**Steering servo with saver and link for 1/12 model trucks**

**Who needs it and why**
- Makers and owners of 1/12 four-wheel-drive model trucks need a ready-to-fit steering unit, also sold as a spare.
- The set is a small metal-gear servo with a fitted servo saver, a steering arm with a ball, and a loose link to the truck's bellcrank.

**Volume and price**
- 200,000 sets a year.
- A cheap product: cost outweighs long life.

**Performance at 6 V**
- Stall torque at the output: 0.216 N m.
- Speed without load: 430° a second, about 0.14 s for 60°.
- Steady push along the link: 4 N.
- Power at stall: no more than 4.8 W.
- Link travel between full locks: at least 21 mm.

**Knocks**
- Wheels hit kerbs and stones. The arm must give at least 20° each way, in any steering position, and come back to centre by itself.

**Fits and connections**
- Truck's tray: 2.6 mm screws with grommets for 4.4 mm slots, 38.5 × 8.4 mm apart.
- Bellcrank: a 4.8 mm ball, about 5 mm above the tray. The link is 40 mm between ball centres and goes on by hand.
- Supply 4.8 to 6 V, 1 A. Command pulse 1 to 2 ms.
- Three-pin JR-type plug, 2.54 mm pitch. The socket is up to 120 mm away.

**Size and mass**
- Body, over its mounts: at most 47 × 18 mm, and 34 mm high.
- Height with arm and saver: at most 51 mm.
- Complete set: at most 26 g.

**Environment**
- Outdoors, dry and dusty. No use in water.

---

**What the brief asks of the output**

The arm has to move the link 21 mm, push 4 N for long periods and reach 0.216 N m at stall. The truck adds blows from the wheels, which arrive backwards through the same arm. The tray fixes the slots, and the bellcrank fixes the height of the ball. Price rules out ball bearings and machined housings.

**1. Arm radius: 20.5 mm, 31° each way**

Travel is 2 × 20.5 × sin 31° = 21.1 mm. The steady push needs 4 N × 20.5 mm = 0.082 N m, or 38 % of stall. That is above the third of stall (0.072 N m) which I take as the continuous rating, so the motor must be changed unless a heating test proves a higher rating. At stall the ball sees 0.216 / 0.0205 = 10.5 N. A 15 mm arm that swings 45° would still give 21 mm of travel, but the link's eye would hit the case before full lock. A 17 mm arm would reach its locks and need only 0.068 N m, but at the lock toward the motor the case would stop the saver after about 8°, where the brief asks for 20°.

**2. A ball that hangs beside the case**

The bellcrank's ball is low, so the arm's head reaches down and its ball hangs 4.7 mm above the underside of the mounting ears. This also puts the link's pull between the two output bearings instead of above them. The price is a link eye that swings close to the case. The arm is centred square to the case. At the lock toward the motor the eye then clears the case by 5.9 mm, and by 1.2 mm once the saver has opened 20° further.

**3. Motor and ratio**

An N20 brushed motor gives 1.4 mN m at stall and 19,000 rpm, and draws 0.8 A, so 4.8 W at 6 V. With 60 % gear efficiency the torque needs 0.216 / (0.0014 × 0.6) = 257:1.

- Three meshes would need 6.4:1 each. At module 0.3, our finest hob, a 9-tooth pinion then wants a 58-tooth wheel, 17.8 mm over its tips. That leaves no walls within 18 mm.
- Four meshes of 9:42, 10:36, 10:36 and 10:43 give 260:1. The largest wheel is 13.3 mm across and fits a 16 mm case.

Torque is 1.4 mN m × 260 × 0.6 = 0.218 N m. Speed is 19,000 / 260 = 73 rpm, or 438° a second.

The motor stands upright at the far end from the output. Lying down, it would need a crown wheel, which a spur-gear hob can't cut.

**4. Two pins carry three gears**

Gears 1 and 3 turn independently on one 1.5 mm pin; gear 2 turns on a 1.2 mm pin above the motor. Faces widen toward the output, from 1.0 to 2.5 mm. Each compound gear is a brass wheel pressed on a hardened steel pinion, because a hob can't run out against a wheel.

The output wheel is brass too, for price. At stall its flanks carry 0.216 N m / 6.45 mm = 33 N over 2.5 mm of face, which is about 900 MPa of contact stress against a 10-tooth pinion. Free-cutting brass starts to yield at some 550 MPa in such a contact, so repeated stalls will wear it. A harder metal, such as steel, has to be priced and tried before release.

**5. Output shaft in plain bearings**

A bronze bush in the top cover and a greased tower on the gear deck hold the shaft. The foot sees about 25 N at stall: 25 / (4.2 × 2.4) = 2.5 MPa at 73 rpm, which needs no ball bearing. The potentiometer below carries no gear load. Its flats are 0.04 mm tight in the shaft's socket, so the feedback has no lash.

Spline, socket and stop dog must keep their angles to each other. A turned shaft would need each one clocked and cut; metal injection moulding forms all three at once, and this volume pays for the mould. The dog meets two lugs in the top cover, 180° apart in travel. One stop lies 14° beyond full lock on the motor side, 10° before the link's eye would reach the case.

**6. A saver that finds its own centre**

A friction clutch would spare the gears but stay where the blow left it. I use four V lobes between hub and arm, held together by a coil spring.

- The lobes rise 1.9 mm over 38°. At 25° the arm has lifted 1.25 mm and its sleeve meets the washer. The flanks still bear there, so the spring pushes the arm back.
- Spring rate: 81,500 × 0.9⁴ / (8 × 6.4³ × 2.4) = 10.6 N/mm. Fitted 2.9 mm short of its free length, it gives 31 N; at full lift, 44 N.
- Without friction it lets go at 31 N × 1.9 mm / 0.663 rad = 0.09 N m, still above the steady 0.082 N m. With friction I estimate 0.18 N m, to be tested.

The hub's post sets the spring length, so tightening the centre screw can't change the preload. The hub stands 0.2 mm above the cover, so the screw can't clamp the cover either.

**7. Three case parts**

The case splits at 9.5 and 19.5 mm. The top cover holds pins, bush, lugs and mounting ears; the middle case carries the deck, with motor and potentiometer under it; the bottom cover traps the board. Four 1.4 × 23 mm screws run up through the lower two into the top cover.

**8. Lead and wires**

The flat three-core lead leaves through a rubber collar squeezed in the lower seam. Two wires go to the motor and three to the potentiometer. These three are folded, so the board can stand aside for soldering.

**Making**

- Case parts (ABS), hub (PA6-GF30), arm and link (PA6): injection moulded, with draft, and walls of about 1.1 mm on the case. The link's mouths are 4.6 mm for a 4.8 mm ball, so its eyes strip off their cores and snap on.
- Wheels and motor pinion: brass, turned and hobbed. Other pinions: free-cutting steel, hobbed, case-hardened, ground on the wheel seat.
- Output shaft: metal injection moulded, tapped, ground on its bearings and wheel seat.
- Bush: sintered bronze. Ball stud: turned steel. Washer: stamped. Spring: coiled. Collar: moulded rubber.
- Board: two-layer FR4, etched and machine-placed.
- Bought: motor, potentiometer, pins, screws, lead with plug.

**Assembly and service**

1. Lay the top cover upside down. Press in the bush and long pin; glue the short pin.
2. Put in the output gear, then gears 3, 2 and 1, with grease. Close with the middle case.
3. Add the motor with its pinion, then the potentiometer, with both shafts at mid-travel. Glue both bodies.
4. Add collar and board, solder, fit the bottom cover and drive the four screws.
5. Store the end points, centre the servo under power, then stack hub, arm with stud, spring, washer and centre screw.
6. Pack the link loose.

The centre screw frees the whole saver. The four case screws give access to the gears; motor and potentiometer stay glued in.

**Check against the brief**

| Target | Verdict |
|---|---|
| 0.216 N m at stall | To be tested: 0.218 by calculation, with the full 6 V at the motor and an assumed efficiency of 60 %. The bridge takes about 1 % of that voltage, which leaves 0.216 and no margin. The saver opens part of the way first |
| 430° a second | To be tested: 438 by calculation, before gear friction, which uses up the margin at 2 % of the motor's stall torque. A shortfall here or in torque needs a better motor, since the ratio only trades one for the other |
| 4 N steady | **Missed** by calculation: it needs 0.082 N m, which is above the 0.072 N m that I take as the continuous rating. Unless the heating test, run at 0.082 N m, shows that the motor bears it, one that gives 0.53 mN m continuously must replace it |
| 4.8 W at stall | To be tested: straight on 6 V the motor takes 0.8 A, or 4.8 W, but the bridge's two conducting transistors add about 0.07 Ω to its 7.5 Ω. That makes 6² / 7.57 = 4.76 W, and 4.79 W at the plug with the logic's 5 mA |
| 21 mm of travel | To be tested: 21.1 mm by calculation, but a lock that falls one degree short costs 0.3 mm. The final test checks both locks, and the controller must make up any loss with a wider throw at the cable end |
| Arm gives 20° anywhere | Met, 25° with the steering centred and at the cable-end lock, where the link's eye stays 4.9 mm from the mounting screw's axis. Not shown at the lock toward the motor: the case stops it after about 24°, or 21° when the blow also twists the arm by an estimated 1 mm. The twist must be measured, and the arm stiffened if it exceeds 1.2 mm. The return to centre is to be tested: the friction behind the 0.18 N m leaves about 0.04 N m for it, and a steering that drags more needs a stiffer spring |
| Tray | Slots met, 38.5 × 8.4 mm apart and 4.4 mm wide. The prongs beside the arm have their full length, since the link's eye swings 0.9 mm outside the ear's corner |
| Pulse of 1 to 2 ms | To be tested; the controller's program is still to be written |
| Supply and plug | Met at stall, about 0.8 A, with a JR-type plug. To be tested in a sudden reversal from full speed: at once, nearly 12 V across the motor's 7.5 Ω would briefly draw up to 1.6 A. The controller's program, still to be written, must therefore short the motor until it is down to a tenth of full speed, and only then reverse it: 6.6 V / 7.57 Ω = 0.87 A |
| Link and ball | Met, 40 mm between the seats, ball 4.7 mm above the ears' underside; snap force to be tested, estimated at 50 to 85 N |
| Lead | Met, at least 138 mm outside the case |
| Body 47 × 18 × 34 mm | Met, 42.5 × 16 × 30.8 |
| Height 51 mm | Met, 45.8 with end play |
| 26 g | **Missed** by estimate, 27.4 g: 26.0 g of pieces by their volumes, 0.9 g of lead, and 0.5 g of components, solder and grease. At least 1.4 g must come off. The four brass wheels weigh 5.2 g; whether they can be drilled, or some made of aluminium, and still hold on their seats and wear well has to be worked out and tried. The model doesn't have this saving yet |
| Dust | To be tested; there are no seals. If grit gets in, the output needs a sealing ring |
| Low price | Not costed; the sum is due before release |

Weak spots that stay open:

- At the lock toward the motor a hard blow brings the link's eye against the case before the saver has its full 25°.
- Beyond 25° a blow goes into the gears, whose teeth have yet to be calculated for it.
- The hanging ball twists the arm by an estimated 1 mm at stall. Filling the recess in its top would stiffen it.
- The controller must treat pulses outside 1 to 2 ms as full lock and cut a stall after two seconds.

design.py (build123d, millimetres) builds the pieces and their assembly, and ends with product, the parts list, where each made piece names the folder of its shop programs. Its other words: bodies: what moves as one, the first standing still; joins: how the copies of a body hold; joints: a tree, each at 0 in the pose drawn; after: joints that move first; stops: copies that meet at the end of a range; couples: gears, screws, belts and cables; followers: pushed along until they touch; springs: their two ends; cables: drawn only; order: each copy with the way it comes from, and how far; show: about six seconds of the product at work; beside: lies by the product; part_of: the larger machine; yearly: how many are made in a year; spec: the ratings, loads, sizes and flows of such a product; turn: leaves its place by turning; drives: what moves each axis; tools: tool points with their payload. Part 1 of 2:

FILE: design.py
"""Mini metal-gear steering servo with spring saver, ball stud and loose link.

The output axis is z; x runs along the case toward the cable end.
"""
import math

from build123d import *


# Case
CASE_L, CASE_W, CASE_H = 30.5, 16, 29
END_X = CASE_W / 2  # the cable end
CASE_X = END_X - CASE_L / 2  # the middle of the case
CORNER_R, EDGE_R = 1.1, 0.3
SEAM_LOW, SEAM_HIGH = 9.5, 19.5
DRAFT, TOP_DRAFT, BOTTOM_DRAFT = 0.6, 1, 1.5
WALL, RIB = 1.1, 1.05
TOP_INSET = (SEAM_HIGH - SEAM_LOW) * math.tan(math.radians(DRAFT))  # keeps the upper seam flush
TONGUE_H, TOP_TONGUE_H, TONGUE_L, TONGUE_T = 1, 2.6, 1.6, 1.15  # tongues that locate the covers, the top one before the long pin meets its seat
DECK_LOW, DECK_TOP = 17.2, 18.3
PLAY, PILOT_PLAY = 0.1, 0.05  # a side, in pockets and on what locates
CEILING = CASE_H - WALL
SCREW_IN, SCREW_BOSS_R = 1.85, 1.75
SCREW_PITCH = (CASE_L - 2 * SCREW_IN, CASE_W - 2 * SCREW_IN)
SCREW_D, SCREW_L, SCREW_HOLE, SCREW_PILOT, PILOT_DEPTH = 1.4, 23, 1.55, 1.15, 7
NOTCH_H, NOTCH_R = 1.2, 1.5
PAD_R, PAD_BACK, PAD_BACK_W, PAD_TOP = 7.3, -6.2, 13.4, 30.3
RING_D, RING_TOP = 10.6, 30.8

# Mounting ears
EAR_L, EAR_LOW, EAR_TOP, EAR_R = 6, 21.8, 24.3, 1
SLOT_D, SLOT_MOUTH, SLOT_PITCH = 4.4, 3, (38.5, 8.4)
GUSSET_L, GUSSET_H = 1.7, 2.2

# Cable collar and lead
COLLAR_W, COLLAR_H, COLLAR_L = 5.6, 3.2, 1.6
COLLAR_RIM, COLLAR_RECESS = 0.5, 0.4
NECK_W, NECK_H, NECK_SQUEEZE = 5, 2.8, 0.3  # the seam squeezes the rubber by 18 %, which grips the lead
COLLAR_FLANGE_W, COLLAR_FLANGE_H, COLLAR_FLANGE_T = 6.4, 4.2, 1
LEAD_D = 1.1
MOTOR_WIRE_D, POT_WIRE_D, POT_LOOP_R = 0.7, 0.5, 1.75
LEAD_WAY = [  # point, heading, and the side on which the orange core lies
    ((14.6, 2.8, 6), (0, 1, -0.5), (-0.5, 0.3, 1)),
    ((7, 10.5, 4.3), (-1, 0.3, 0), (0, 0, 1)),
    ((-22, 13, 5.5), (-1, 0, 0.05), (0, -0.3, 1)),
    ((-33, 1, 6.3), (0.1, -1, 0), (0.4, 0, 1)),
    ((-26, -18.5, 6.3), (0.45, -1, 0), (0.1, 0, 1)),
    ((-17.5, -29.5, 5.7), (1, -0.65, -0.1), (-0.1, -0.3, 1)),
    ((-2.5, -34, 4.5), (1, -0.1, -0.05), (0, -0.3, 1)),
    ((13, -33, 3.6), (1, 0.35, -0.05), (0.1, -0.5, 1)),
]

# Gear train, 260:1: (module, pinion teeth, wheel teeth, face of the wheel)
MODULE = 0.3
MESH_1, MESH_2, MESH_3, MESH_4 = (MODULE, 9, 42, 1), (MODULE, 10, 36, 1.2), (MODULE, 10, 36, 1.6), (MODULE, 10, 43, 2.5)
SHIFT, BACKLASH, PRESSURE_ANGLE = 0.4, 0.02, 20  # pinions are shifted out, wheels in
MIDDLE_X = -MESH_4[0] * (MESH_4[1] + MESH_4[2]) / 2
SECOND_X = MIDDLE_X - MESH_3[0] * (MESH_3[1] + MESH_3[2]) / 2
MOTOR_X = MIDDLE_X - MESH_1[0] * (MESH_1[1] + MESH_1[2]) / 2
WHEEL_1_Z, WHEEL_2_Z, WHEEL_3_Z, OUTPUT_WHEEL_Z = 18.5, 19.85, 21.4, 23.3  # undersides: each pinion stands over its wheel
FILM, END_PLAY = 0.05, 0.15  # under and over what turns
PINION_1_FACE, PINION_2_FACE, PINION_3_FACE = 1.7, 2.1, 2.9
SPACER_L = 0.15  # pinion 3's seat stands out under its wheel and keeps it off the tooth ends of pinion 1
WHEEL_BORE, PRESS = 2.4, 0.03  # the pinions' seats are this much over the bore
LEAD_IN, SEAT_LEAD_IN = 0.1, 0.3  # on gears and pin seats, and at the mouths of the larger seats
LONG_PIN_D, LONG_PIN_L, LONG_PIN_TOP = 1.5, 12, 28.3  # 30 N at stall is 10 MPa in its upper seat
SHORT_PIN_D, SHORT_PIN_L, SHORT_PIN_TOP = 1.2, 8, CEILING  # it hangs from a seat 4.6 deep and ends over the motor pinion
PIN_PLAY, SEAT_PLAY = 0.05, 0.02  # in the pinions' bores; in the deck, and for the glue that holds the short pin
PIN_PRESS = LONG_PIN_D / 100  # as much as ABS bears for good; it holds the long pin true while the gears go on
PIN_BOSS_D, THRUST_Z, WHEEL_CLEAR = 3.5, 18.4, 0.4
LONG_BOSS_Z = WHEEL_3_Z + MESH_3[3] + PINION_3_FACE + END_PLAY
SHORT_BOSS_Z = WHEEL_2_Z + MESH_2[3] + PINION_2_FACE + END_PLAY
DECK_SEAT_FLOOR = LONG_PIN_TOP - LONG_PIN_L - END_PLAY

# Output shaft and its two bearings
OUTPUT_FOOT, OUTPUT_TOP = 19.9, 33.6
FOOT_D, OUTPUT_BORE, FLANGE_D, JOURNAL_D = 4.2, 4.5, 5.4, 3.96  # wheel 3 passes the foot; the flange stops the output wheel and bears under the bush
SPLINE_D, SPLINE_ROOT, SPLINE_TEETH, SPLINE_Z = 3.9, 3.3, 20, RING_TOP  # the 20-tooth spline of mini servo horns
SOCKET_DEPTH, SOCKET_LEAD_IN, DRILL_POINT = 2.7, 0.2, 0.3
THREAD_DEPTH, TAP_DRILL, TAP_DRILL_DEPTH = 6.3, 1.6, 7.5
BUSH_BORE, BUSH_D, BUSH_Z, BUSH_L = 4, 7, CEILING, 1.8
FLANGE_Z, FLANGE_TOP = OUTPUT_WHEEL_Z + MESH_4[3], BUSH_Z - PLAY
TOWER_D, TOWER_BORE, TOWER_SEAT_Z, TOWER_TOP = 8, 4.26, 19.6, 22.8  # the foot's greased bearing on the deck: 72 rpm at most, and 25 N at stall is 2.5 MPa
SHAFT_HOLE = 4.6
DOG_W, DOG_R, DOG_TOP = 2, 5.8, 27.5  # the stop dog is one with the shaft, and so is clocked to socket and spline
LUG_Z, LUG_T, LUG_IN = 26.1, 2.3, 3.6  # 46 N at stall is 15 MPa on a lug
WHEEL_ROOM_D = 13.9  # the walls are relieved round the output wheel

# Motor, N20 size
MOTOR_D, MOTOR_FLATS, MOTOR_L = 12, 10, 15
MOTOR_NOSE_D, MOTOR_NOSE_L, MOTOR_SHAFT_D, MOTOR_SHAFT_L = 4, 0.8, 1, 2.3
MOTOR_TAB_Y, MOTOR_TAB_L, TAB_POCKET = 4.3, 1, 0.25
MOTOR_PINION_FACE, MOTOR_PINION_BORE = 1.3, 0.985
MOTOR_CLEAR = 0.2  # a side, in the bottom cover
MOTOR_FOOT = DECK_LOW - MOTOR_L

# Potentiometer
POT_W, POT_H, POT_NOSE_D, POT_NOSE_L = 9, 5.5, 5, 0.9
POT_SHAFT_D, POT_FLATS, POT_PRESS = 2.5, 1.8, 0.04  # the flats of the plastic shaft are tight in the output's socket, so the feedback has no lash
POT_LEG_X, POT_LEG_PITCH, POT_LEG_L = -3.6, 2.5, 1.2
SOCKET_D, SOCKET_FLATS = POT_SHAFT_D + SEAT_PLAY, POT_FLATS - POT_PRESS
HOOK_W, HOOK_BARB, HOOK_NOSE, WINDOW_W = 2.4, 0.35, 1.1, 1
BARB_Z = DECK_LOW - POT_H - FILM

# Board
BOARD_X0, BOARD_X1, BOARD_W, BOARD_T, BOARD_Z = -9.3, 6.5, 13.2, 0.8, 5
BOARD_CORNER_R = 2.1
BOARD_GRIP_Y, LEDGE_XS, LEG_XS, LEG_W = 5.8, (-6.2, 1.5), (-8.2, 3.7), 2.8
PEG_X, PEG_Y, PEG_D, PEG_Z = -7.9, 6.4, 1.2, 4.5  # two pegs on the legs stand in notches of the board's edges
PEG_NOTCH, LEG_FOOT = PEG_D + 2 * PLAY, BOARD_Z + BOARD_T + END_PLAY
LEAD_PADS = [(2, y) for y in (-1.6, 0, 1.6)]  # ground, supply, signal
POT_PADS = [(-7.8, y) for y in (-1.6, 0, 1.6)]
MOTOR_PADS = [(-7.8, y) for y in (-4.1, 4.1)]
LEAD_HOLE, WIRE_HOLE = 0.8, 0.6

# Saver
ARM_ANGLE, ARM_CENTRED, THROW = -120, -90, 31  # as it stands, with a pulse of 1.5 ms, and each way from there at 1 and 2 ms
ARM_MIDWAY, TRAVEL = -45, 90  # the stops lie each way from here, so that the first comes 10 degrees before the link's eye would meet the case
OUTPUT_ANGLE = ARM_ANGLE - ARM_MIDWAY
HUB_GAP = 0.2  # over the cover's ring, so that the centre screw can't clamp the cover between hub and flange
HUB_D, HUB_Z, CAM_Z = 9, RING_TOP + HUB_GAP, 34.5  # a push from above goes from the hub into the cover's ring
POST_D, POST_TOP, POST_HOLE, POST_PLAY, POST_DRAFT = 3.8, 43.6, 2.15, 0.15, 0.5  # at its top; the post sets the spring's length
CAM_H, CAM_ANGLE = 1.9, 38  # V lobes with helical flanks; the arm sits on these and lets go at about 0.18 N m
CAM_LOBES, CAM_GAP, CAM_CREST = 4, 0.15, 0.1  # four keep the arm square; less gap and crest, the flanks bear to 33 degrees
SAVER_TURN = 25
SAVER_LIFT = CAM_H * SAVER_TURN / CAM_ANGLE
SLEEVE_D, SLEEVE_TOP = 5.3, POST_TOP - SAVER_LIFT  # it guides the arm, and ends the turn by meeting the washer while the flanks still bear
ARM_LOW, ARM_TOP, ARM_W = 35, 38.7, 7.8
ARM_RING_D, ARM_RING_Z, ARM_CHAMFER, RING_CHAMFER = 10.5, 36.5, 0.4, 0.8
HEAD_Z = 31.4
STUD_R, SPARE_R, SPARE_D = 20.5, 23.9, 2  # 20 degrees past either lock, the link's eye still clears the case
RECESS_RIM, RECESS_DEPTH = 0.9, 1.2
SPRING_D, SPRING_WIRE, SPRING_COILS = 7.3, 0.9, 2.4  # active coils, between two closed ones
SPRING_FREE, SPRING_Z, SPRING_POCKET = 9.4, 37.1, 7.6  # 31 N as fitted, 44 N at full lift
WASHER_D, WASHER_T, WASHER_HOLE = 8.2, 0.5, 2.2
CENTRE_SCREW_D, CENTRE_SCREW_L = 2, 16  # it finds its thread while the spring is still free

# Ball stud: the 4.8 mm ball of model cars, with an M2.5 shank
BALL_D, BALL_DROP, STUD_NECK_D, STUD_NECK_R = 4.8, 4.9, 2.5, 0.6
STUD_FLANGE_D, STUD_FLANGE_T = 5.8, 1
STUD_THREAD, STUD_PITCH, STUD_L, RELIEF_D, RELIEF_L = 2.5, 0.45, 6.5, 1.9, 1.4
STUD_KEY, STUD_KEY_DEPTH, CHIP_ROOM, BALL_FLAT = 1.5, 1.5, 0.5, 0.4  # hexagon socket in the ball

# Link: two sockets for 4.8 mm balls
LINK_PITCH, LINK_HEX = 40, 3.8
EYE_D, EYE_H, EYE_SEAT, EYE_MOUTH, EYE_LEAD_IN = 7.8, 4, 4.85, 4.6, 0.25
LINK_COLLAR_D, LINK_COLLAR_L, LINK_BLEND_R, EYE_BLEND = 5.5, 8.8, 5, 0.5
LINK_AT, LINK_ANGLE = (-10, -47.8), 12

# Receiver plug, JR type: three sockets at 2.54 mm
PLUG_L, PLUG_W, PLUG_T, PLUG_BACK_L, PLUG_BACK_T, PLUG_PITCH = 14.5, 7.9, 2.5, 5, 2.7, 2.54
CONTACT_W, CONTACT_L = 1.6, 11
PLUG_AT, PLUG_ANGLE, PLUG_TILT = (21, -27.4, 3.2), 37, -31

LOW = (Align.CENTER, Align.CENTER, Align.MIN)
HIGH = (Align.CENTER, Align.CENTER, Align.MAX)


def level(z):
    return Plane.XY.offset(z)


def screw_places():
    return [(CASE_X + i * SCREW_PITCH[0] / 2, j * SCREW_PITCH[1] / 2) for i in (-1, 1) for j in (-1, 1)]


def case_outline(z, inset=0):
    with BuildSketch(level(z)) as outline:
        with Locations((CASE_X, 0)):
            RectangleRounded(CASE_L - 2 * inset, CASE_W - 2 * inset, CORNER_R - inset)
    return outline.sketch


def room_outline(z, inset=0, play=0):
    """The inside of the case, between the four screw bosses."""
    with BuildSketch(level(z)) as room:
        with Locations((CASE_X, 0)):
            Rectangle(CASE_L - 2 * (WALL + inset), CASE_W - 2 * (WALL + inset))
        with Locations(*screw_places()):
            Circle(SCREW_BOSS_R + play, mode=Mode.SUBTRACT)
    return room.sketch


def tongue_outline(z, play):
    """Eight tongues along the inside of the top cover's wall, one each side of each screw boss, clear of the gears."""
    out, width, length = WALL + TOP_INSET + play, TONGUE_T + PILOT_PLAY - play, TONGUE_L + 2 * (PILOT_PLAY - play)
    spread = [pitch - 2 * (SCREW_BOSS_R + PLAY + LEAD_IN) - TONGUE_L for pitch in SCREW_PITCH]
    with BuildSketch(level(z)) as tongues:
        with Locations((CASE_X, 0)):
            with GridLocations(CASE_L - 2 * out - width, spread[1], 2, 2):
                Rectangle(width, length)
            with GridLocations(spread[0], CASE_W - 2 * out - width, 2, 2):
                Rectangle(length, width)
    return tongues.sketch


def collar_notch():
    with BuildSketch(Plane.YZ.offset(END_X - WALL - 0.3)) as notch:
        with Locations((0, SEAM_LOW)):
            Rectangle(NECK_W, NECK_H - NECK_SQUEEZE)
    return notch.sketch


def gear_outline(z, module, teeth, shift):
    """Involute teeth, the first one on +x."""
    alpha = math.radians(PRESSURE_ANGLE)
    pitch = module * teeth / 2
    base, outer, inner = pitch * math.cos(alpha), pitch + module * (1 + shift), pitch - module * (1.25 - shift)
    involute = lambda a: math.tan(a) - a
    at_base = (module * (math.pi / 2 + 2 * shift * math.tan(alpha)) - BACKLASH) / (2 * pitch) + involute(alpha)
    half = lambda r: at_base - involute(math.acos(min(base / r, 1)))
    point = lambda r, a: (r * math.cos(a), r * math.sin(a))
    start = max(base, inner)
    flank = (start, (start + outer) / 2, outer)
    edges = []
    for k in range(teeth):
        a, step = 2 * math.pi * k / teeth, 2 * math.pi / teeth
        for side in (-1, 1):
            edges.append(Edge.make_three_point_arc(*[point(r, a + side * half(r)) for r in flank]))
            if inner < base:
                edges.append(Edge.make_line(point(inner, a + side * at_base), point(base, a + side * at_base)))
        edges.append(Edge.make_three_point_arc(*[point(outer, a + s * half(outer)) for s in (-1, 0, 1)]))
        edges.append(Edge.make_three_point_arc(point(inner, a + half(start)), point(inner, a + step / 2), point(inner, a + step - half(start))))
    face = Face(Wire(edges))
    return Pos(0, 0, z) * (face if face.normal_at().Z > 0 else -face)


def spline_points(play=0):
    """Serrations with a flat at tip and root, the first one on +x."""
    step, tip, root = 2 * math.pi / SPLINE_TEETH, SPLINE_D / 2 + play, SPLINE_ROOT / 2 + play
    return [(r * math.cos((k + share) * step), r * math.sin((k + share) * step)) for k in range(SPLINE_TEETH) for r, share in ((root, -0.4), (tip, -0.1), (tip, 0.1), (root, 0.4))]


def tip_diameter(module, teeth, shift):
    return module * (teeth + 2 + 2 * shift)


def cam_lobes(outer):
    """The saver's V lobes, the first one on +x. Their flanks are helical, so that hub and arm bear face on face at every angle."""
    inner, foot, run = POST_D / 2 - 0.3, CAM_Z - 0.5, CAM_ANGLE + 4
    with BuildPart() as lobe:
        for side in (-1, 1):
            for angle in (run * k / 4 for k in range(5)):
                with BuildSketch(Plane.XZ.rotated((0, 0, side * angle))):
                    with Locations((inner, foot)):
                        Rectangle(outer - inner, CAM_Z - foot + CAM_H * (1 - angle / CAM_ANGLE), align=(Align.MIN, Align.MIN))
            loft()
    with BuildPart() as lobes:
        with PolarLocations(0, CAM_LOBES):
            add(lobe.part)
    return lobes.part


def post_radius(z):
    return POST_D / 2 + (POST_TOP - z) * math.tan(math.radians(POST_DRAFT))


def top_cover_room():
    """What the core forms inside the top cover."""
    with BuildPart() as room:
        extrude(room_outline(SEAM_HIGH, TOP_INSET), amount=CEILING - SEAM_HIGH, taper=DRAFT)
        with Locations((0, 0, SEAM_HIGH)):
            Cone(WHEEL_ROOM_D / 2 + PLAY, WHEEL_ROOM_D / 2, LUG_Z - SEAM_HIGH, align=LOW)
        # bosses for the two gear pins, ribbed to the walls
        for x, z in ((MIDDLE_X, LONG_BOSS_Z), (SECOND_X, SHORT_BOSS_Z)):
            with Locations((x, 0, z)):
                Cone(PIN_BOSS_D / 2, PIN_BOSS_D / 2 + PILOT_PLAY, CEILING - z, align=LOW, mode=Mode.SUBTRACT)
            with BuildSketch(level(CEILING)):
                with Locations((x, 0)):
                    Rectangle(RIB + 0.1, CASE_W)
                    if x == SECOND_X:
                        Rectangle(CASE_W / 2, RIB + 0.1, align=(Align.MAX, Align.CENTER))
            extrude(amount=CEILING - z - WHEEL_CLEAR, dir=(0, 0, -1), taper=DRAFT, mode=Mode.SUBTRACT)
        # two lugs that stop the output's dog
        with Locations(*[(-DOG_W / 2, s * (LUG_IN + CASE_W / 2) / 2, LUG_Z) for s in (-1, 1)]):
            Box(LUG_T, CASE_W / 2 - LUG_IN, CEILING - LUG_Z, align=(Align.MAX, Align.CENTER, Align.MIN), mode=Mode.SUBTRACT)
        # seats
        with Locations((0, 0, BUSH_Z)):
            Cylinder(BUSH_D / 2, BUSH_L, align=LOW)
            Cone(BUSH_D / 2 + SEAT_LEAD_IN, BUSH_D / 2, SEAT_LEAD_IN, align=LOW)
            Cylinder(SHAFT_HOLE / 2, RING_TOP - BUSH_Z, align=LOW)
        for x, d, mouth, floor in ((MIDDLE_X, LONG_PIN_D - PIN_PRESS, LONG_BOSS_Z, LONG_PIN_TOP), (SECOND_X, SHORT_PIN_D + SEAT_PLAY, SHORT_BOSS_Z, SHORT_PIN_TOP)):
            with Locations((x, 0, mouth)):
                Cylinder(d / 2, floor - mouth, align=LOW)
                Cone(d / 2 + LEAD_IN, d / 2, LEAD_IN, align=LOW)
    return room.part


def make_top_cover():
    with BuildPart() as cover:
        extrude(case_outline(EAR_LOW, TOP_INSET), amount=CASE_H - EAR_LOW, taper=TOP_DRAFT)
        fillet(cover.edges().group_by(Axis.Z)[-1], EDGE_R)
        # ears, blended into the end walls, with their open slots
        with Locations((CASE_X, 0, EAR_LOW)):
            Box(CASE_L + 3 * EAR_L, CASE_W + EAR_L, EAR_TOP - EAR_LOW, align=LOW)
        fillet(cover.faces().filter_by(Plane.XY).sort_by(Axis.Z)[1].inner_wires()[0].edges(), EDGE_R)
        with BuildSketch(level(EAR_LOW)):
            with Locations((CASE_X, 0)):
                RectangleRounded(CASE_L + 2 * EAR_L, CASE_W - 2 * TOP_INSET, EAR_R)
        extrude(amount=CASE_H - EAR_LOW, taper=TOP_DRAFT, mode=Mode.INTERSECT)
        extrude(case_outline(SEAM_HIGH, TOP_INSET), amount=EAR_LOW - SEAM_HIGH)
        with BuildSketch(level(EAR_LOW)):
            with Locations((CASE_X, 0)):
                with GridLocations(*SLOT_PITCH, 2, 2):
                    Circle(SLOT_D / 2)
                with GridLocations(SLOT_PITCH[0] + SLOT_D, SLOT_PITCH[1], 2, 2):
                    Rectangle(SLOT_D, SLOT_MOUTH)
        extrude(amount=EAR_TOP - EAR_LOW, mode=Mode.SUBTRACT)
        with BuildSketch(Plane.XZ):
            for s in (-1, 1):
                root = CASE_X + s * (CASE_L / 2 - EDGE_R)
                corners = [(root, EAR_TOP), (root + s * (GUSSET_L + EDGE_R), EAR_TOP), (root, EAR_TOP + GUSSET_H)]
                Polygon(*corners[::s], align=None)
        extrude(amount=RIB / 2, both=True)
        # raised pad and ring round the output
        with BuildSketch(level(CASE_H)) as pad:
            with BuildLine():
                nose = ThreePointArc((0, -PAD_R), (PAD_R, 0), (0, PAD_R))
                TangentArc(nose @ 1, (PAD_BACK, PAD_BACK_W / 2), tangent=nose % 1)
                Line((PAD_BACK, PAD_BACK_W / 2), (PAD_BACK, -PAD_BACK_W / 2))
                TangentArc(nose @ 0, (PAD_BACK, -PAD_BACK_W / 2), tangent=-(nose % 0))
            make_face()
            fillet(pad.vertices().group_by(Axis.X)[0], 0.6)
        extrude(amount=PAD_TOP - CASE_H)
        fillet(cover.edges().group_by(Axis.Z)[-1], EDGE_R)
        with Locations((0, 0, PAD_TOP)):
            Cylinder(RING_D / 2, RING_TOP - PAD_TOP, align=LOW)
        fillet(cover.edges().group_by(Axis.Z)[-1], EDGE_R)
        add(top_cover_room(), mode=Mode.SUBTRACT)
        with Locations(*[(x, y, SEAM_HIGH) for x, y in screw_places()]):
            Cone(SCREW_PILOT / 2, SCREW_PILOT / 2 - PILOT_DEPTH * math.tan(math.radians(DRAFT)), PILOT_DEPTH, align=LOW, mode=Mode.SUBTRACT)
            Cone(SCREW_HOLE / 2, SCREW_PILOT / 2 - LEAD_IN, 0.4, align=LOW, mode=Mode.SUBTRACT)
    return cover.part


def hook_windows(z):
    """Openings in the deck through which the mould forms the barbs of the potentiometer's hooks."""
    with BuildSketch(level(z)) as windows:
        with Locations(*[(0, s * (POT_W - WINDOW_W) / 2) for s in (-1, 1)]):
            Rectangle(HOOK_W, WINDOW_W)
    return windows.sketch


def make_middle_case():
    with BuildPart() as case:
        extrude(case_outline(SEAM_LOW), amount=SEAM_HIGH - SEAM_LOW, taper=DRAFT)
        extrude(room_outline(SEAM_LOW), amount=DECK_LOW - SEAM_LOW, taper=DRAFT, mode=Mode.SUBTRACT)
        extrude(room_outline(DECK_TOP, TOP_INSET), amount=SEAM_HIGH - DECK_TOP, mode=Mode.SUBTRACT)
        extrude(tongue_outline(SEAM_HIGH, -0.3), amount=SEAM_HIGH - DECK_TOP, dir=(0, 0, -1), taper=-DRAFT)
        extrude(tongue_outline(SEAM_HIGH, PILOT_PLAY), amount=TOP_TONGUE_H, taper=DRAFT)
        chamfer(case.edges().group_by(Axis.Z)[-1], SEAT_LEAD_IN)
        extrude(collar_notch(), amount=2 * WALL, mode=Mode.SUBTRACT)
        # end rib of the motor's pocket
        with BuildSketch(level(DECK_LOW)):
            with Locations((MOTOR_X - MOTOR_FLATS / 2 - PLAY, 0)):
                Rectangle(WALL + 0.2, RIB + 0.2, align=(Align.MAX, Align.CENTER))
        extrude(amount=DECK_LOW - SEAM_LOW, dir=(0, 0, -1), taper=DRAFT)
        # the partition, and ribs beside the motor and the collar, which reach into the bottom cover as tongues
        with BuildSketch(level(DECK_LOW)):
            with Locations((MOTOR_X + MOTOR_FLATS / 2 + PLAY, 0)):
                Rectangle(RIB + 0.2, CASE_W - WALL, align=(Align.MIN, Align.CENTER))
            with Locations(*[(MOTOR_X - 3, s * (CASE_W / 2 - WALL - 0.35)) for s in (-1, 1)]):
                Rectangle(1.8, 1.7)
            with Locations(*[(END_X - WALL / 2, s * (COLLAR_FLANGE_W / 2 + PLAY + 0.8)) for s in (-1, 1)]):
                Rectangle(WALL / 2 + RIB + 0.3, 1.6, align=(Align.MAX, Align.CENTER))
        extrude(amount=DECK_LOW - SEAM_LOW + TONGUE_H, dir=(0, 0, -1), taper=DRAFT)
        # four legs on which the board lies while the case is upside down, and two pegs that locate it
        with BuildSketch(level(DECK_LOW)):
            with Locations(*[(x, s * (BOARD_GRIP_Y + 0.7)) for x in LEG_XS for s in (-1, 1)]):
                Rectangle(LEG_W, 1.8)
        extrude(amount=DECK_LOW - LEG_FOOT, dir=(0, 0, -1), taper=DRAFT)
        with Locations((PEG_X, -PEG_Y, PEG_Z), (PEG_X, PEG_Y, PEG_Z)):
            Cylinder(PEG_D / 2, LEG_FOOT - PEG_Z, align=LOW)
        chamfer(case.edges().group_by(Axis.Z)[0], SEAT_LEAD_IN)
        with BuildPart(mode=Mode.INTERSECT):
            extrude(case_outline(SEAM_LOW, -1), amount=CASE_H)
            extrude(room_outline(SEAM_LOW, PILOT_PLAY, PLAY), amount=SEAM_LOW - WALL, dir=(0, 0, -1), taper=BOTTOM_DRAFT)
        # two ribs beside the potentiometer, and two hooks that hold it against the deck
        with Locations(*[(s * (POT_W / 2 + PLAY + RIB / 2), 0, DECK_LOW) for s in (-1, 1)]):
            Box(RIB, POT_W - 3, 2, align=HIGH)
        with BuildSketch(Plane.YZ):
            for s in (-1, 1):
                y = POT_W / 2
                corners = [(y, DECK_LOW), (y, BARB_Z), (y - HOOK_BARB, BARB_Z), (y - HOOK_BARB, BARB_Z - 0.2), (y + 0.05, BARB_Z - HOOK_NOSE), (y + WALL, BARB_Z - HOOK_NOSE), (y + WALL + 0.1, DECK_LOW)]
                Polygon(*[(s * u, v) for u, v in corners][::s], align=None)
        extrude(amount=HOOK_W / 2, both=True)
        # seat of the long pin, with a thrust face for gear 1
        with Locations((MIDDLE_X, 0, DECK_LOW)):
            Cylinder(PIN_BOSS_D / 2, 2.2, align=HIGH)
        with Locations((MIDDLE_X, 0, DECK_TOP)):
            Cylinder(PIN_BOSS_D / 2, THRUST_Z - DECK_TOP, align=LOW)
        with Locations((MIDDLE_X, 0, DECK_SEAT_FLOOR)):
            Cylinder((LONG_PIN_D + SEAT_PLAY) / 2, LONG_PIN_L, align=LOW, mode=Mode.SUBTRACT)
        with Locations((MIDDLE_X, 0, THRUST_Z)):
            Cone(LONG_PIN_D / 2 - LEAD_IN, LONG_PIN_D / 2 + 2 * LEAD_IN, SEAT_LEAD_IN, align=HIGH, mode=Mode.SUBTRACT)
        # a ledge round the motor pinion on which gear 2 rests, and the tower in which the output's foot runs; both are open toward gear 1
        for x, r, top in ((MOTOR_X, MOTOR_NOSE_D / 2 + PILOT_PLAY + WALL, WHEEL_2_Z - FILM), (0, TOWER_D / 2, TOWER_TOP)):
            with BuildSketch(level(DECK_TOP)):
                with Locations((x, 0)):
                    Circle(r)
                with Locations((MIDDLE_X, 0)):
                    Circle(tip_diameter(MESH_1[0], MESH_1[2], -SHIFT) / 2 + WHEEL_CLEAR, mode=Mode.SUBTRACT)
            extrude(amount=top - DECK_TOP, taper=DRAFT)
        with Locations((MOTOR_X, 0, DECK_LOW)):
            Cylinder(MOTOR_NOSE_D / 2 + PILOT_PLAY, WHEEL_2_Z - DECK_LOW, align=LOW, mode=Mode.SUBTRACT)
            Cone(MOTOR_NOSE_D / 2 + SEAT_LEAD_IN, MOTOR_NOSE_D / 2, SEAT_LEAD_IN, align=LOW, mode=Mode.SUBTRACT)
        with Locations((0, 0, DECK_LOW)):
            Cylinder(POT_NOSE_D / 2 + PLAY, DECK_TOP - DECK_LOW, align=LOW, mode=Mode.SUBTRACT)
            Cone(POT_NOSE_D / 2 + SEAT_LEAD_IN, POT_NOSE_D / 2, SEAT_LEAD_IN, align=LOW, mode=Mode.SUBTRACT)
        with Locations((0, 0, DECK_TOP)):
            Cone(POT_NOSE_D / 2 + PLAY, TOWER_BORE / 2, TOWER_SEAT_Z - DECK_TOP, align=LOW, mode=Mode.SUBTRACT)
        with Locations((0, 0, TOWER_TOP)):
            Cylinder(TOWER_BORE / 2, TOWER_TOP - TOWER_SEAT_Z, align=HIGH, mode=Mode.SUBTRACT)
            Cone(TOWER_BORE / 2, TOWER_BORE / 2 + SEAT_LEAD_IN, SEAT_LEAD_IN, align=HIGH, mode=Mode.SUBTRACT)
        extrude(hook_windows(BARB_Z), amount=DECK_TOP - BARB_Z, mode=Mode.SUBTRACT)
        extrude(hook_windows(DECK_TOP), amount=TOWER_TOP - DECK_TOP, taper=-DRAFT, mode=Mode.SUBTRACT)
        with Locations(*[(x, y, SEAM_LOW) for x, y in screw_places()]):
            Cone(SCREW_HOLE / 2 + TOP_INSET, SCREW_HOLE / 2, SEAM_HIGH - SEAM_LOW, align=LOW, mode=Mode.SUBTRACT)
    return case.part


def make_bottom_cover():
    with BuildPart() as cover:
        extrude(case_outline(SEAM_LOW), amount=SEAM_LOW, dir=(0, 0, -1), taper=BOTTOM_DRAFT)
        fillet(cover.edges().group_by(Axis.Z)[0], 0.6)
        extrude(room_outline(SEAM_LOW), amount=SEAM_LOW - WALL, dir=(0, 0, -1), taper=BOTTOM_DRAFT, mode=Mode.SUBTRACT)
        extrude(collar_notch(), amount=2 * WALL, mode=Mode.SUBTRACT)
        # notched corners for the screw heads
        with BuildSketch():
            for x, y in screw_places():
                with Locations((x + math.copysign(NOTCH_R, x), y + math.copysign(NOTCH_R, y))):
                    RectangleRounded(4 * NOTCH_R, 4 * NOTCH_R, NOTCH_R)
        extrude(amount=NOTCH_H, mode=Mode.SUBTRACT)
        with Locations(*screw_places()):
            Cone(SCREW_HOLE / 2, SCREW_HOLE / 2 + TOP_INSET, SEAM_LOW, align=LOW, mode=Mode.SUBTRACT)
        # the two bosses beside the motor are relieved round its can
        with BuildSketch(level(MOTOR_FOOT - 2 * MOTOR_CLEAR)):
            with Locations((MOTOR_X, 0)):
                Circle(MOTOR_D / 2 + MOTOR_CLEAR)
                Rectangle(MOTOR_FLATS, CASE_W, mode=Mode.INTERSECT)
        extrude(amount=SEAM_LOW, taper=-DRAFT, mode=Mode.SUBTRACT)
        # ribs under the motor, pockets under its tabs, and four ledges for the board
        with Locations((MOTOR_X - 3, 0, WALL), (MOTOR_X + 3, 0, WALL)):
            Box(RIB, 5, MOTOR_FOOT - MOTOR_CLEAR - WALL, align=LOW)
        with Locations((MOTOR_X, -MOTOR_TAB_Y, WALL), (MOTOR_X, MOTOR_TAB_Y, WALL)):
            Box(1.5, 2.2, TAB_POCKET, align=HIGH, mode=Mode.SUBTRACT)
        with BuildSketch(level(WALL)):
            with Locations(*[(x, s * (BOARD_GRIP_Y + 0.7)) for x in LEDGE_XS for s in (-1, 1)]):
                Rectangle(RIB + 0.1, 1.6)
        extrude(amount=BOARD_Z - WALL, taper=DRAFT)
    return cover.part


def make_collar():
    """Along z from the case's outer face."""
    with BuildPart() as collar:
        Box(COLLAR_W, COLLAR_H, COLLAR_L, align=LOW)
        Box(NECK_W, NECK_H, WALL + PLAY, align=HIGH)
        with Locations((0, 0, -WALL - PLAY)):
            Box(COLLAR_FLANGE_W, COLLAR_FLANGE_H, COLLAR_FLANGE_T, align=HIGH)
        with Locations((0, 0, COLLAR_L)):
            Box(COLLAR_W - 2 * COLLAR_RIM, COLLAR_H - 2 * COLLAR_RIM, COLLAR_RECESS, align=HIGH, mode=Mode.SUBTRACT)
        with BuildSketch():
            SlotOverall(3 * LEAD_D, LEAD_D)
        extrude(amount=COLLAR_L + WALL, both=True, mode=Mode.SUBTRACT)
    return collar.part


def wheel(mesh, bore=WHEEL_BORE):
    with BuildPart() as gear:
        extrude(gear_outline(0, mesh[0], mesh[2], -SHIFT), amount=mesh[3])
        Cylinder(bore / 2, mesh[3], align=LOW, mode=Mode.SUBTRACT)
        with Locations((0, 0, mesh[3])):
            Cone(bore / 2, bore / 2 + LEAD_IN, LEAD_IN, align=HIGH, mode=Mode.SUBTRACT)
    return gear.part


def pinion(mesh, face, pin, seat_length):
    """Teeth above z = 0, the seat for the wheel below."""
    with BuildPart() as gear:
        Cylinder((WHEEL_BORE + PRESS) / 2, seat_length, align=HIGH)
        chamfer(gear.edges().sort_by(Axis.Z)[0], LEAD_IN)
        extrude(gear_outline(0, mesh[0], mesh[1], SHIFT), amount=face)
        with Locations((0, 0, face)):
            Cylinder((pin + PIN_PLAY) / 2, face + seat_length, align=HIGH, mode=Mode.SUBTRACT)
    return gear.part


PINIONS = {
    1: (MESH_2, PINION_1_FACE, LONG_PIN_D, MESH_1[3] + FILM),
    2: (MESH_3, PINION_2_FACE, SHORT_PIN_D, MESH_2[3] + FILM),
    3: (MESH_4, PINION_3_FACE, LONG_PIN_D, MESH_3[3] + SPACER_L),
}


def make_wheel_1():
    return wheel(MESH_1)


def make_wheel_2():
    return wheel(MESH_2)


def make_wheel_3():
    return wheel(MESH_3)


def make_pinion_1():
    return pinion(*PINIONS[1])


def make_pinion_2():
    return pinion(*PINIONS[2])


def make_pinion_3():
    return pinion(*PINIONS[3])


def make_motor_pinion():
    with BuildPart() as gear:
        extrude(gear_outline(0, MESH_1[0], MESH_1[1], SHIFT), amount=MOTOR_PINION_FACE)
        Cylinder(MOTOR_PINION_BORE / 2, MOTOR_PINION_FACE, align=LOW, mode=Mode.SUBTRACT)
    return gear.part


def make_output_wheel():
    return wheel(MESH_4, OUTPUT_BORE)


OUTPUT_LOWER = [  # radius and height: the foot, the lead-in and the wheel's seat
    (FOOT_D / 2, OUTPUT_FOOT),
    (FOOT_D / 2, OUTPUT_WHEEL_Z - SEAT_LEAD_IN),
    ((OUTPUT_BORE + PRESS) / 2, OUTPUT_WHEEL_Z),
    ((OUTPUT_BORE + PRESS) / 2, FLANGE_Z),
]


def make_output_shaft():
    with BuildPart() as shaft:
        with BuildSketch(Plane.XZ):
            Polygon((0, OUTPUT_FOOT), *OUTPUT_LOWER, (FLANGE_D / 2, FLANGE_Z), (FLANGE_D / 2, FLANGE_TOP), (JOURNAL_D / 2, FLANGE_TOP), (JOURNAL_D / 2, SPLINE_Z), (0, SPLINE_Z), align=None)
        revolve(axis=Axis.Z)
        chamfer(shaft.edges().sort_by(Axis.Z)[0], SOCKET_LEAD_IN)
        with Locations((0, 0, FLANGE_Z)):
            Box(DOG_R, DOG_W, DOG_TOP - FLANGE_Z, align=(Align.MIN, Align.CENTER, Align.MIN))
        with BuildSketch(level(SPLINE_Z)):
            Polygon(*spline_points(), align=None, rotation=ARM_MIDWAY)
        extrude(amount=OUTPUT_TOP - SPLINE_Z, taper=DRAFT / 2)
        # socket with two flats for the potentiometer's shaft
        with BuildSketch(level(OUTPUT_FOOT)):
            Circle(SOCKET_D / 2)
            Rectangle(SOCKET_D, SOCKET_FLATS, mode=Mode.INTERSECT)
        extrude(amount=SOCKET_DEPTH, mode=Mode.SUBTRACT)
        chamfer(shaft.faces().sort_by(Axis.Z)[0].inner_wires()[0].edges(), SOCKET_LEAD_IN)
        with Locations((0, 0, OUTPUT_TOP)):
            Cylinder(CENTRE_SCREW_D / 2, THREAD_DEPTH, align=HIGH, mode=Mode.SUBTRACT)
            Cylinder(TAP_DRILL / 2, TAP_DRILL_DEPTH, align=HIGH, mode=Mode.SUBTRACT)
        with Locations((0, 0, OUTPUT_TOP - TAP_DRILL_DEPTH)):
            Cone(0, TAP_DRILL / 2, DRILL_POINT * TAP_DRILL, align=HIGH, mode=Mode.SUBTRACT)
    return shaft.part


def make_bush():
    with BuildPart() as bush:
        Cylinder((BUSH_D + 2 * PRESS) / 2, BUSH_L, align=LOW)
        Cylinder(BUSH_BORE / 2, BUSH_L, align=LOW, mode=Mode.SUBTRACT)
        chamfer(bush.edges().filter_by(GeomType.CIRCLE), LEAD_IN)
    return bush.part


def make_saver_hub():
    with BuildPart() as hub:
        with Locations((0, 0, HUB_Z)):
            Cylinder(HUB_D / 2 + 1.5, CAM_Z - HUB_Z, align=LOW)
        add(cam_lobes(HUB_D / 2 + 0.3))
        with BuildSketch(level(HUB_Z)):
            Circle(HUB_D / 2 + 0.05)
        extrude(amount=CAM_Z + CAM_H - CAM_CREST - HUB_Z, taper=DRAFT, mode=Mode.INTERSECT)
        with Locations((0, 0, CAM_Z)):
            Cone(post_radius(CAM_Z), POST_D / 2, POST_TOP - CAM_Z, align=LOW)
        with BuildSketch(level(HUB_Z)):
            Polygon(*spline_points(0.03), align=None)
        extrude(amount=OUTPUT_TOP - HUB_Z, mode=Mode.SUBTRACT)
        with Locations((0, 0, HUB_Z)):
            Cone(SPLINE_D / 2 + LEAD_IN, SPLINE_ROOT / 2, SEAT_LEAD_IN, align=LOW, mode=Mode.SUBTRACT)
        with Locations((0, 0, OUTPUT_TOP)):
            Cone(POST_HOLE / 2 + PLAY, POST_HOLE / 2, POST_TOP - OUTPUT_TOP, align=LOW, mode=Mode.SUBTRACT)
    return hub.part


def make_saver_arm():
    cam_low = CAM_Z + CAM_GAP
    with BuildPart() as arm:
        # bar
        with BuildSketch(level(ARM_RING_Z)):
            SlotCenterPoint((SPARE_R / 2, 0), (SPARE_R, 0), ARM_W)
        extrude(amount=ARM_TOP - ARM_RING_Z)
        chamfer(arm.edges().group_by(Axis.Z)[-1], ARM_CHAMFER)
        with BuildSketch(level(ARM_RING_Z)):
            SlotCenterPoint((SPARE_R / 2, 0), (SPARE_R, 0), ARM_W)
        extrude(amount=ARM_RING_Z - ARM_LOW, dir=(0, 0, -1), taper=TOP_DRAFT)
        # head
        with BuildSketch(level(ARM_RING_Z)):
            SlotCenterPoint(((STUD_R + SPARE_R) / 2, 0), (SPARE_R, 0), ARM_W)
        extrude(amount=ARM_RING_Z - HEAD_Z, dir=(0, 0, -1), taper=TOP_DRAFT)
        fillet(arm.edges().group_by(Axis.Z)[0], EDGE_R)
        # a recess in the top, which runs up to the ring; the underside is full, since the hanging ball twists the bar
        with BuildSketch(level(ARM_TOP - RECESS_DEPTH)):
            Rectangle(STUD_R, ARM_W - 2 * RECESS_RIM, align=(Align.MIN, Align.CENTER))
            Circle(ARM_W / 2 + PLAY, mode=Mode.SUBTRACT)
            with Locations((STUD_R, 0)):
                Circle(ARM_W / 2, mode=Mode.SUBTRACT)
        extrude(amount=RECESS_DEPTH, mode=Mode.SUBTRACT)
        # ring, bevelled all round, with the spring's pocket and the sleeve that stands in it
        with BuildSketch(Plane.XZ):
            Polygon((0, cam_low), (HUB_D / 2, cam_low), (HUB_D / 2, ARM_RING_Z), (ARM_RING_D / 2, ARM_RING_Z), (ARM_RING_D / 2, ARM_TOP - RING_CHAMFER),
                    (ARM_RING_D / 2 - RING_CHAMFER, ARM_TOP), (0, ARM_TOP), align=None)
        revolve(axis=Axis.Z)
        with Locations((0, 0, SPRING_Z)):
            Cylinder(SPRING_POCKET / 2, ARM_TOP - SPRING_Z, align=LOW, mode=Mode.SUBTRACT)
        with BuildSketch(level(SPRING_Z)):
            Circle(SLEEVE_D / 2)
        extrude(amount=SLEEVE_TOP - SPRING_Z, taper=POST_DRAFT)
        # bore with its lead-in, and the V notches
        with Locations((0, 0, cam_low)):
            Cone(post_radius(cam_low) + POST_PLAY / 2, post_radius(SLEEVE_TOP) + POST_PLAY / 2, SLEEVE_TOP - cam_low, align=LOW, mode=Mode.SUBTRACT)
            Cone(post_radius(cam_low) + SEAT_LEAD_IN, post_radius(cam_low), SEAT_LEAD_IN, align=LOW, mode=Mode.SUBTRACT)
        add(cam_lobes(HUB_D / 2 + 2 * PLAY), mode=Mode.SUBTRACT)
        with Locations((STUD_R, 0, ARM_TOP)):
            Cylinder(STUD_THREAD / 2, ARM_TOP - HEAD_Z, align=HIGH, mode=Mode.SUBTRACT)
        with Locations((SPARE_R, 0, ARM_TOP)):
            Cylinder(SPARE_D / 2, ARM_TOP - HEAD_Z, align=HIGH, mode=Mode.SUBTRACT)
    return arm.part


def make_spring():
    with BuildPart() as spring:
        Cylinder(SPRING_D / 2, POST_TOP - SPRING_Z, align=LOW)
        Cylinder(SPRING_D / 2 - SPRING_WIRE, POST_TOP - SPRING_Z, align=LOW, mode=Mode.SUBTRACT)
    return spring.part


def make_washer():
    with BuildPart() as washer:
        Cylinder(WASHER_D / 2, WASHER_T, align=LOW)
        Cylinder(WASHER_HOLE / 2, WASHER_T, align=LOW, mode=Mode.SUBTRACT)
    return washer.part


def make_ball_stud():
    """The flange bears on z = 0; the ball is above it and the thread below."""
    r = BALL_D / 2
    waist = BALL_DROP - math.sqrt(r**2 - (STUD_NECK_D / 2) ** 2)
    top = BALL_DROP + r - BALL_FLAT
    with BuildPart() as stud:
        with BuildSketch(Plane.XZ) as profile:
            with BuildLine():
                crown = (math.sqrt(r**2 - (r - BALL_FLAT) ** 2), top)
                Polyline(crown, (0, top), (0, -STUD_L), (STUD_THREAD / 2 - 0.3, -STUD_L), (STUD_THREAD / 2, 0.3 - STUD_L), (STUD_THREAD / 2, -RELIEF_L),
                         (RELIEF_D / 2, -RELIEF_L), (RELIEF_D / 2, 0), (STUD_FLANGE_D / 2, 0), (STUD_FLANGE_D / 2, STUD_FLANGE_T), (STUD_NECK_D / 2, STUD_FLANGE_T), (STUD_NECK_D / 2, waist))
                ThreePointArc((STUD_NECK_D / 2, waist), (r, BALL_DROP), crown)
            make_face()
            fillet([v for v in profile.vertices() if v.Y > 0 and abs(v.X - STUD_NECK_D / 2) < 0.01], STUD_NECK_R)
        revolve(axis=Axis.Z)
        with BuildSketch(level(top)):
            RegularPolygon(STUD_KEY / 2, 6, major_radius=False)
        extrude(amount=-STUD_KEY_DEPTH, mode=Mode.SUBTRACT)
        with Locations((0, 0, top)):
            Cylinder(STUD_KEY / 2, STUD_KEY_DEPTH + CHIP_ROOM, align=HIGH, mode=Mode.SUBTRACT)
    return stud.part


def make_link():
    eye, collar, x = EYE_D / 2, LINK_COLLAR_D / 2, LINK_PITCH / 2
    blend = math.sqrt((eye + LINK_BLEND_R) ** 2 - (collar + LINK_BLEND_R) ** 2)
    share = eye / (eye + LINK_BLEND_R)
    touch = (x - blend * share, (collar + LINK_BLEND_R) * share)
    with BuildPart() as link:
        # one end: a ball that blends into a collar
        with BuildSketch() as end:
            with BuildLine():
                Polyline((x + eye, 0), (x - LINK_COLLAR_L, 0), (x - LINK_COLLAR_L, collar), (x - blend, collar))
                TangentArc((x - blend, collar), touch, tangent=(1, 0))
                ThreePointArc(touch, (x, eye), (x + eye, 0))
            make_face()
            fillet(end.vertices().group_by(Axis.X)[0].sort_by(Axis.Y)[-1], EDGE_R)
        revolve(axis=Axis.X)
        # flats, which run out toward the collar
        with BuildSketch(Plane.XZ):
            for s in (-1, 1):
                corners = [(x + EYE_D, EYE_H / 2), (x + EYE_D, eye + 1), (x - LINK_COLLAR_L, eye + 1), (x - LINK_COLLAR_L, collar + 0.4), (x - eye + 1, EYE_H / 2)]
                Polygon(*[(u, s * v) for u, v in corners][::s], align=None)
        extrude(amount=EYE_D, both=True, mode=Mode.SUBTRACT)
        flats = [face for face in link.faces().filter_by(GeomType.PLANE) if abs(face.normal_at().Z) > 0.5]
        fillet([edge for face in flats for edge in face.edges() if edge.geom_type != GeomType.LINE], EYE_BLEND)
        # the seat, whose mouths are smaller than the ball
        with Locations((x, 0)):
            Sphere(EYE_SEAT / 2, mode=Mode.SUBTRACT)
            Cylinder(EYE_MOUTH / 2, EYE_H, mode=Mode.SUBTRACT)
        with Locations(Plane((x, 0, EYE_H / 2), z_dir=(0, 0, -1)), Plane((x, 0, -EYE_H / 2))):
            Cone(EYE_MOUTH / 2 + EYE_LEAD_IN, EYE_MOUTH / 2, EYE_LEAD_IN, align=LOW, mode=Mode.SUBTRACT)
        mirror(about=Plane.YZ)
        with BuildSketch(Plane.YZ):
            RegularPolygon(LINK_HEX / 2, 6, major_radius=False)
        extrude(amount=x - LINK_COLLAR_L, both=True)
    return link.part


def make_board():
    with BuildPart() as board:
        with BuildSketch():
            with Locations((BOARD_X0, 0)):
                Rectangle(BOARD_X1 - BOARD_X0, BOARD_W, align=(Align.MIN, Align.CENTER))
            with Locations(*screw_places()):
                Circle(BOARD_CORNER_R, mode=Mode.SUBTRACT)
            with Locations(*[(PEG_X, s * (PEG_Y + PEG_NOTCH / 2)) for s in (-1, 1)]):
                SlotCenterToCenter(PEG_NOTCH, PEG_NOTCH, rotation=90, mode=Mode.SUBTRACT)
            with Locations(*LEAD_PADS):
                Circle(LEAD_HOLE / 2, mode=Mode.SUBTRACT)
            with Locations(*POT_PADS, *MOTOR_PADS):
                Circle(WIRE_HOLE / 2, mode=Mode.SUBTRACT)
        extrude(amount=BOARD_T)
    return board.part


def make_motor():
    """The can, below its front face at z = 0."""
    with BuildPart() as motor:
        with BuildSketch():
            Circle(MOTOR_D / 2)
            Rectangle(MOTOR_FLATS, MOTOR_D, mode=Mode.INTERSECT)
        extrude(amount=-MOTOR_L)
        chamfer(motor.edges().group_by(Axis.Z)[-1], EDGE_R)
        Cylinder(MOTOR_NOSE_D / 2, MOTOR_NOSE_L, align=LOW)
        with Locations((0, -MOTOR_TAB_Y, -MOTOR_L), (0, MOTOR_TAB_Y, -MOTOR_L)):
            Box(0.3, 1.4, MOTOR_TAB_L, align=HIGH)
        with Locations((0, 0, MOTOR_NOSE_L)):
            Cylinder(MOTOR_SHAFT_D / 2 + 0.02, MOTOR_L, align=HIGH, mode=Mode.SUBTRACT)
    return motor.part


def make_motor_shaft():
    with BuildPart() as shaft:
        with Locations((0, 0, MOTOR_SHAFT_L)):
            Cylinder(MOTOR_SHAFT_D / 2, MOTOR_SHAFT_L + MOTOR_L - MOTOR_NOSE_L - PLAY, align=HIGH)
    return shaft.part

def make_potentiometer():
    """The body, below its mounting face at z = 0."""
    with BuildPart() as pot:
        with BuildSketch():
            RectangleRounded(POT_W, POT_W, 1)
        extrude(amount=-POT_H)
        Cylinder(POT_NOSE_D / 2, POT_NOSE_L, align=LOW)
        with Locations((POT_LEG_X, 0, -POT_H)):
            with GridLocations(0, POT_LEG_PITCH, 1, 3):
                Box(0.3, 0.8, POT_LEG_L, align=HIGH)
        with Locations((0, 0, POT_NOSE_L)):
            Cylinder(POT_SHAFT_D / 2 + 0.02, POT_H, align=HIGH, mode=Mode.SUBTRACT)
    return pot.part


def make_potentiometer_shaft():
    shoulder = OUTPUT_FOOT - END_PLAY - HUB_GAP - DECK_LOW  # clear of the output shaft's foot
    with BuildPart() as shaft:
        with Locations((0, 0, shoulder)):
            Cylinder(POT_SHAFT_D / 2, shoulder + POT_H - POT_NOSE_L, align=HIGH)
        with BuildSketch(level(shoulder)):
            Circle(POT_SHAFT_D / 2)
            Rectangle(POT_SHAFT_D, POT_FLATS, mode=Mode.INTERSECT)
        extrude(amount=SOCKET_DEPTH)
        chamfer(shaft.edges().group_by(Axis.Z)[-1], 0.2)
    return shaft.part


def dowel(d, length):
    with BuildPart() as pin:
        Cylinder(d / 2, length, align=LOW)
        chamfer(pin.edges().filter_by(GeomType.CIRCLE), d / 10)
    return pin.part


def make_long_pin():
    return dowel(LONG_PIN_D, LONG_PIN_L)


def make_short_pin():
    return dowel(SHORT_PIN_D, SHORT_PIN_L)


def pan_screw(d, length, head, height, point):
    with BuildPart() as screw:
        Cylinder(head / 2, height, align=LOW)
        fillet(screw.edges().sort_by(Axis.Z)[-1], 0.55 * height)
        Cylinder(d / 2, length - point[1], align=HIGH)
        with Locations((0, 0, -length)):
            Cone(point[0] / 2, d / 2, point[1], align=LOW)
        for plane in (Plane.XZ, Plane.YZ):
            with BuildSketch(plane):
                Polygon((-0.3 * head, height), (-0.1 * head, 0.3 * height), (0.1 * head, 0.3 * height), (0.3 * head, height), align=None)
            extrude(amount=d / 7, both=True, mode=Mode.SUBTRACT)
    return screw.part


def make_case_screw():
    return pan_screw(SCREW_D, SCREW_L, 2.7, 1.15, (0.3, 1.1))


def make_centre_screw():
    return pan_screw(CENTRE_SCREW_D, CENTRE_SCREW_L, 4, 1.6, (1.5, 0.25))


def make_plug():
    """Along x from the face where the lead enters."""
    with BuildPart() as plug:
        Box(PLUG_L, PLUG_W, PLUG_T, align=(Align.MIN, Align.CENTER, Align.CENTER))
        chamfer(plug.edges().filter_by(Axis.X).group_by(Axis.Z)[-1] + plug.edges().filter_by(Axis.Y).group_by(Axis.X)[-1], 0.4)
        Box(PLUG_BACK_L, PLUG_W, PLUG_BACK_T, align=(Align.MIN, Align.CENTER, Align.CENTER))
        with GridLocations(0, PLUG_PITCH, 1, 3):
            Box(PLUG_L - 1, CONTACT_W, CONTACT_W, align=(Align.MIN, Align.CENTER, Align.CENTER), mode=Mode.SUBTRACT)
            Box(PLUG_L, 1, 1, align=(Align.MIN, Align.CENTER, Align.CENTER), mode=Mode.SUBTRACT)
        # the window in which the contacts latch
        with Locations((9.6, 0, -PLUG_T / 2)):
            Box(2, PLUG_W, 0.8, align=LOW, mode=Mode.SUBTRACT)
    return plug.part


def make_contact():
    with BuildPart() as contact:
        Box(CONTACT_L, CONTACT_W, CONTACT_W, align=(Align.MIN, Align.CENTER, Align.CENTER))
        Box(CONTACT_L, LEAD_D, LEAD_D, align=(Align.MIN, Align.CENTER, Align.CENTER), mode=Mode.SUBTRACT)
    return contact.part


def meshed(angle, mesh, way):
    """The angle of the pinion that meshes with a wheel at that angle; way: from the wheel toward the pinion."""
    _, small, large, _ = mesh
    return (way + 180 + (large * (way - angle) - 180) / small) % (360 / small)


GEAR_3_ANGLE = meshed(OUTPUT_ANGLE, MESH_4, 180)
GEAR_2_ANGLE = meshed(GEAR_3_ANGLE, MESH_3, 180)
GEAR_1_ANGLE = meshed(GEAR_2_ANGLE, MESH_2, 0)
ROTOR_ANGLE = meshed(GEAR_1_ANGLE, MESH_1, 180)
ON_OUTPUT, ON_ARM = Rot(0, 0, OUTPUT_ANGLE), Rot(0, 0, ARM_ANGLE)
ON_PLUG = Pos(*PLUG_AT) * Rot(0, 0, PLUG_ANGLE) * Rot(PLUG_TILT, 0, 0)

if __name__ == "__main__":
    case_screw, contact = make_case_screw(), make_contact()
    assembly = Compound(children=[
        Location() * make_middle_case(),  # Middle case-1
        Location() * make_top_cover(),  # Top cover-1
        Location() * make_bottom_cover(),  # Bottom cover-1
        *[Location((x, y, NOTCH_H), (180, 0, 0)) * case_screw for x, y in screw_places()],  # Case screw
        Location(Plane((END_X, 0, SEAM_LOW), x_dir=(0, 1, 0), z_dir=(1, 0, 0))) * make_collar(),  # Cable collar-1
        Location((MOTOR_X, 0, DECK_LOW)) * make_motor(),  # Motor-1
        Location((MOTOR_X, 0, DECK_LOW)) * make_motor_shaft(),  # Motor shaft-1
        Location((MOTOR_X, 0, DECK_LOW + MOTOR_SHAFT_L - MOTOR_PINION_FACE), (0, 0, ROTOR_ANGLE)) * make_motor_pinion(),  # Motor pinion-1
        Location((MIDDLE_X, 0, LONG_PIN_TOP - LONG_PIN_L)) * make_long_pin(),  # Long pin-1
        Location((SECOND_X, 0, SHORT_PIN_TOP - SHORT_PIN_L)) * make_short_pin(),  # Short pin-1
        Location((MIDDLE_X, 0, WHEEL_1_Z), (0, 0, GEAR_1_ANGLE)) * make_wheel_1(),  # First wheel-1
        Location((MIDDLE_X, 0, WHEEL_1_Z + MESH_1[3]), (0, 0, GEAR_1_ANGLE)) * make_pinion_1(),  # First pinion-1
        Location((SECOND_X, 0, WHEEL_2_Z), (0, 0, GEAR_2_ANGLE)) * make_wheel_2(),  # Second wheel-1
        Location((SECOND_X, 0, WHEEL_2_Z + MESH_2[3]), (0, 0, GEAR_2_ANGLE)) * make_pinion_2(),  # Second pinion-1
        Location((MIDDLE_X, 0, WHEEL_3_Z), (0, 0, GEAR_3_ANGLE)) * make_wheel_3(),  # Third wheel-1
        Location((MIDDLE_X, 0, WHEEL_3_Z + MESH_3[3]), (0, 0, GEAR_3_ANGLE)) * make_pinion_3(),  # Third pinion-1
        ON_OUTPUT * make_output_shaft(),  # Output shaft-1
        ON_OUTPUT * Location((0, 0, OUTPUT_WHEEL_Z)) * make_output_wheel(),  # Output wheel-1
        Location((0, 0, BUSH_Z)) * make_bush(),  # Output bush-1
        Location((0, 0, DECK_LOW)) * make_potentiometer(),  # Potentiometer-1
        ON_OUTPUT * Location((0, 0, DECK_LOW)) * make_potentiometer_shaft(),  # Potentiometer shaft-1
        Location((0, 0, BOARD_Z)) * make_board(),  # Control board-1
        ON_ARM * make_saver_hub(),  # Saver hub-1
        ON_ARM * make_saver_arm(),  # Saver arm-1
        Location((0, 0, SPRING_Z)) * make_spring(),  # Saver spring-1
        Location((0, 0, POST_TOP)) * make_washer(),  # Spring washer-1
        Location((0, 0, POST_TOP + WASHER_T), (0, 0, 20)) * make_centre_screw(),  # Centre screw-1
        ON_ARM * Location((STUD_R, 0, HEAD_Z), (180, 0, 0)) * make_ball_stud(),  # Ball stud-1
        Location((*LINK_AT, LINK_COLLAR_D / 2), (0, 0, LINK_ANGLE)) * make_link(),  # Link-1
        ON_PLUG * make_plug(),  # Plug-1
        *[ON_PLUG * Location((PLUG_L - 1 - CONTACT_L, k * PLUG_PITCH, 0)) * contact for k in (-1, 0, 1)],  # Plug contact
    ])


def lead_core(k):
    """The way of one core of the flat lead: k is -1 for brown, 0 for red and 1 for orange."""
    inside = END_X - WALL - PLAY - COLLAR_FLANGE_T
    into_plug = (ON_PLUG * Pos(1, 0, 0)).position - ON_PLUG.position
    on_plug = lambda x, pitch: tuple((ON_PLUG * Pos(x, -k * pitch, 0)).position)
    way = [
        ((*LEAD_PADS[k + 1], BOARD_Z + BOARD_T), (0, 0, 1)),
        ((inside, k * LEAD_D, SEAM_LOW), (1, 0, 0)),
        ((END_X + COLLAR_L, k * LEAD_D, SEAM_LOW), (1, 0, 0)),
    ]
    for point, heading, across in LEAD_WAY:
        heading = Vector(heading).normalized()
        across = (Vector(across) - heading * heading.dot(Vector(across))).normalized()
        way.append((tuple(Vector(point) + across * k * LEAD_D), tuple(heading)))
    way += [(on_plug(0, PLUG_PITCH), tuple(into_plug)), (on_plug(PLUG_L - 1 - CONTACT_L, PLUG_PITCH), tuple(into_plug))]
    return [["frame", list(point), list(heading)] for point, heading in way]


def motor_wire(pad):
    """It is soldered to the motor's tab once the board lies on its legs."""
    x, y = pad
    low = MOTOR_FOOT - MOTOR_TAB_L / 2
    return [["frame", [MOTOR_X + 0.15, math.copysign(MOTOR_TAB_Y, y), low], [1, 0, 0]], ["frame", [x - (BOARD_Z - low), y, low], [1, 0, 0]], ["frame", [x, y, BOARD_Z], [0, 0, 1]]]
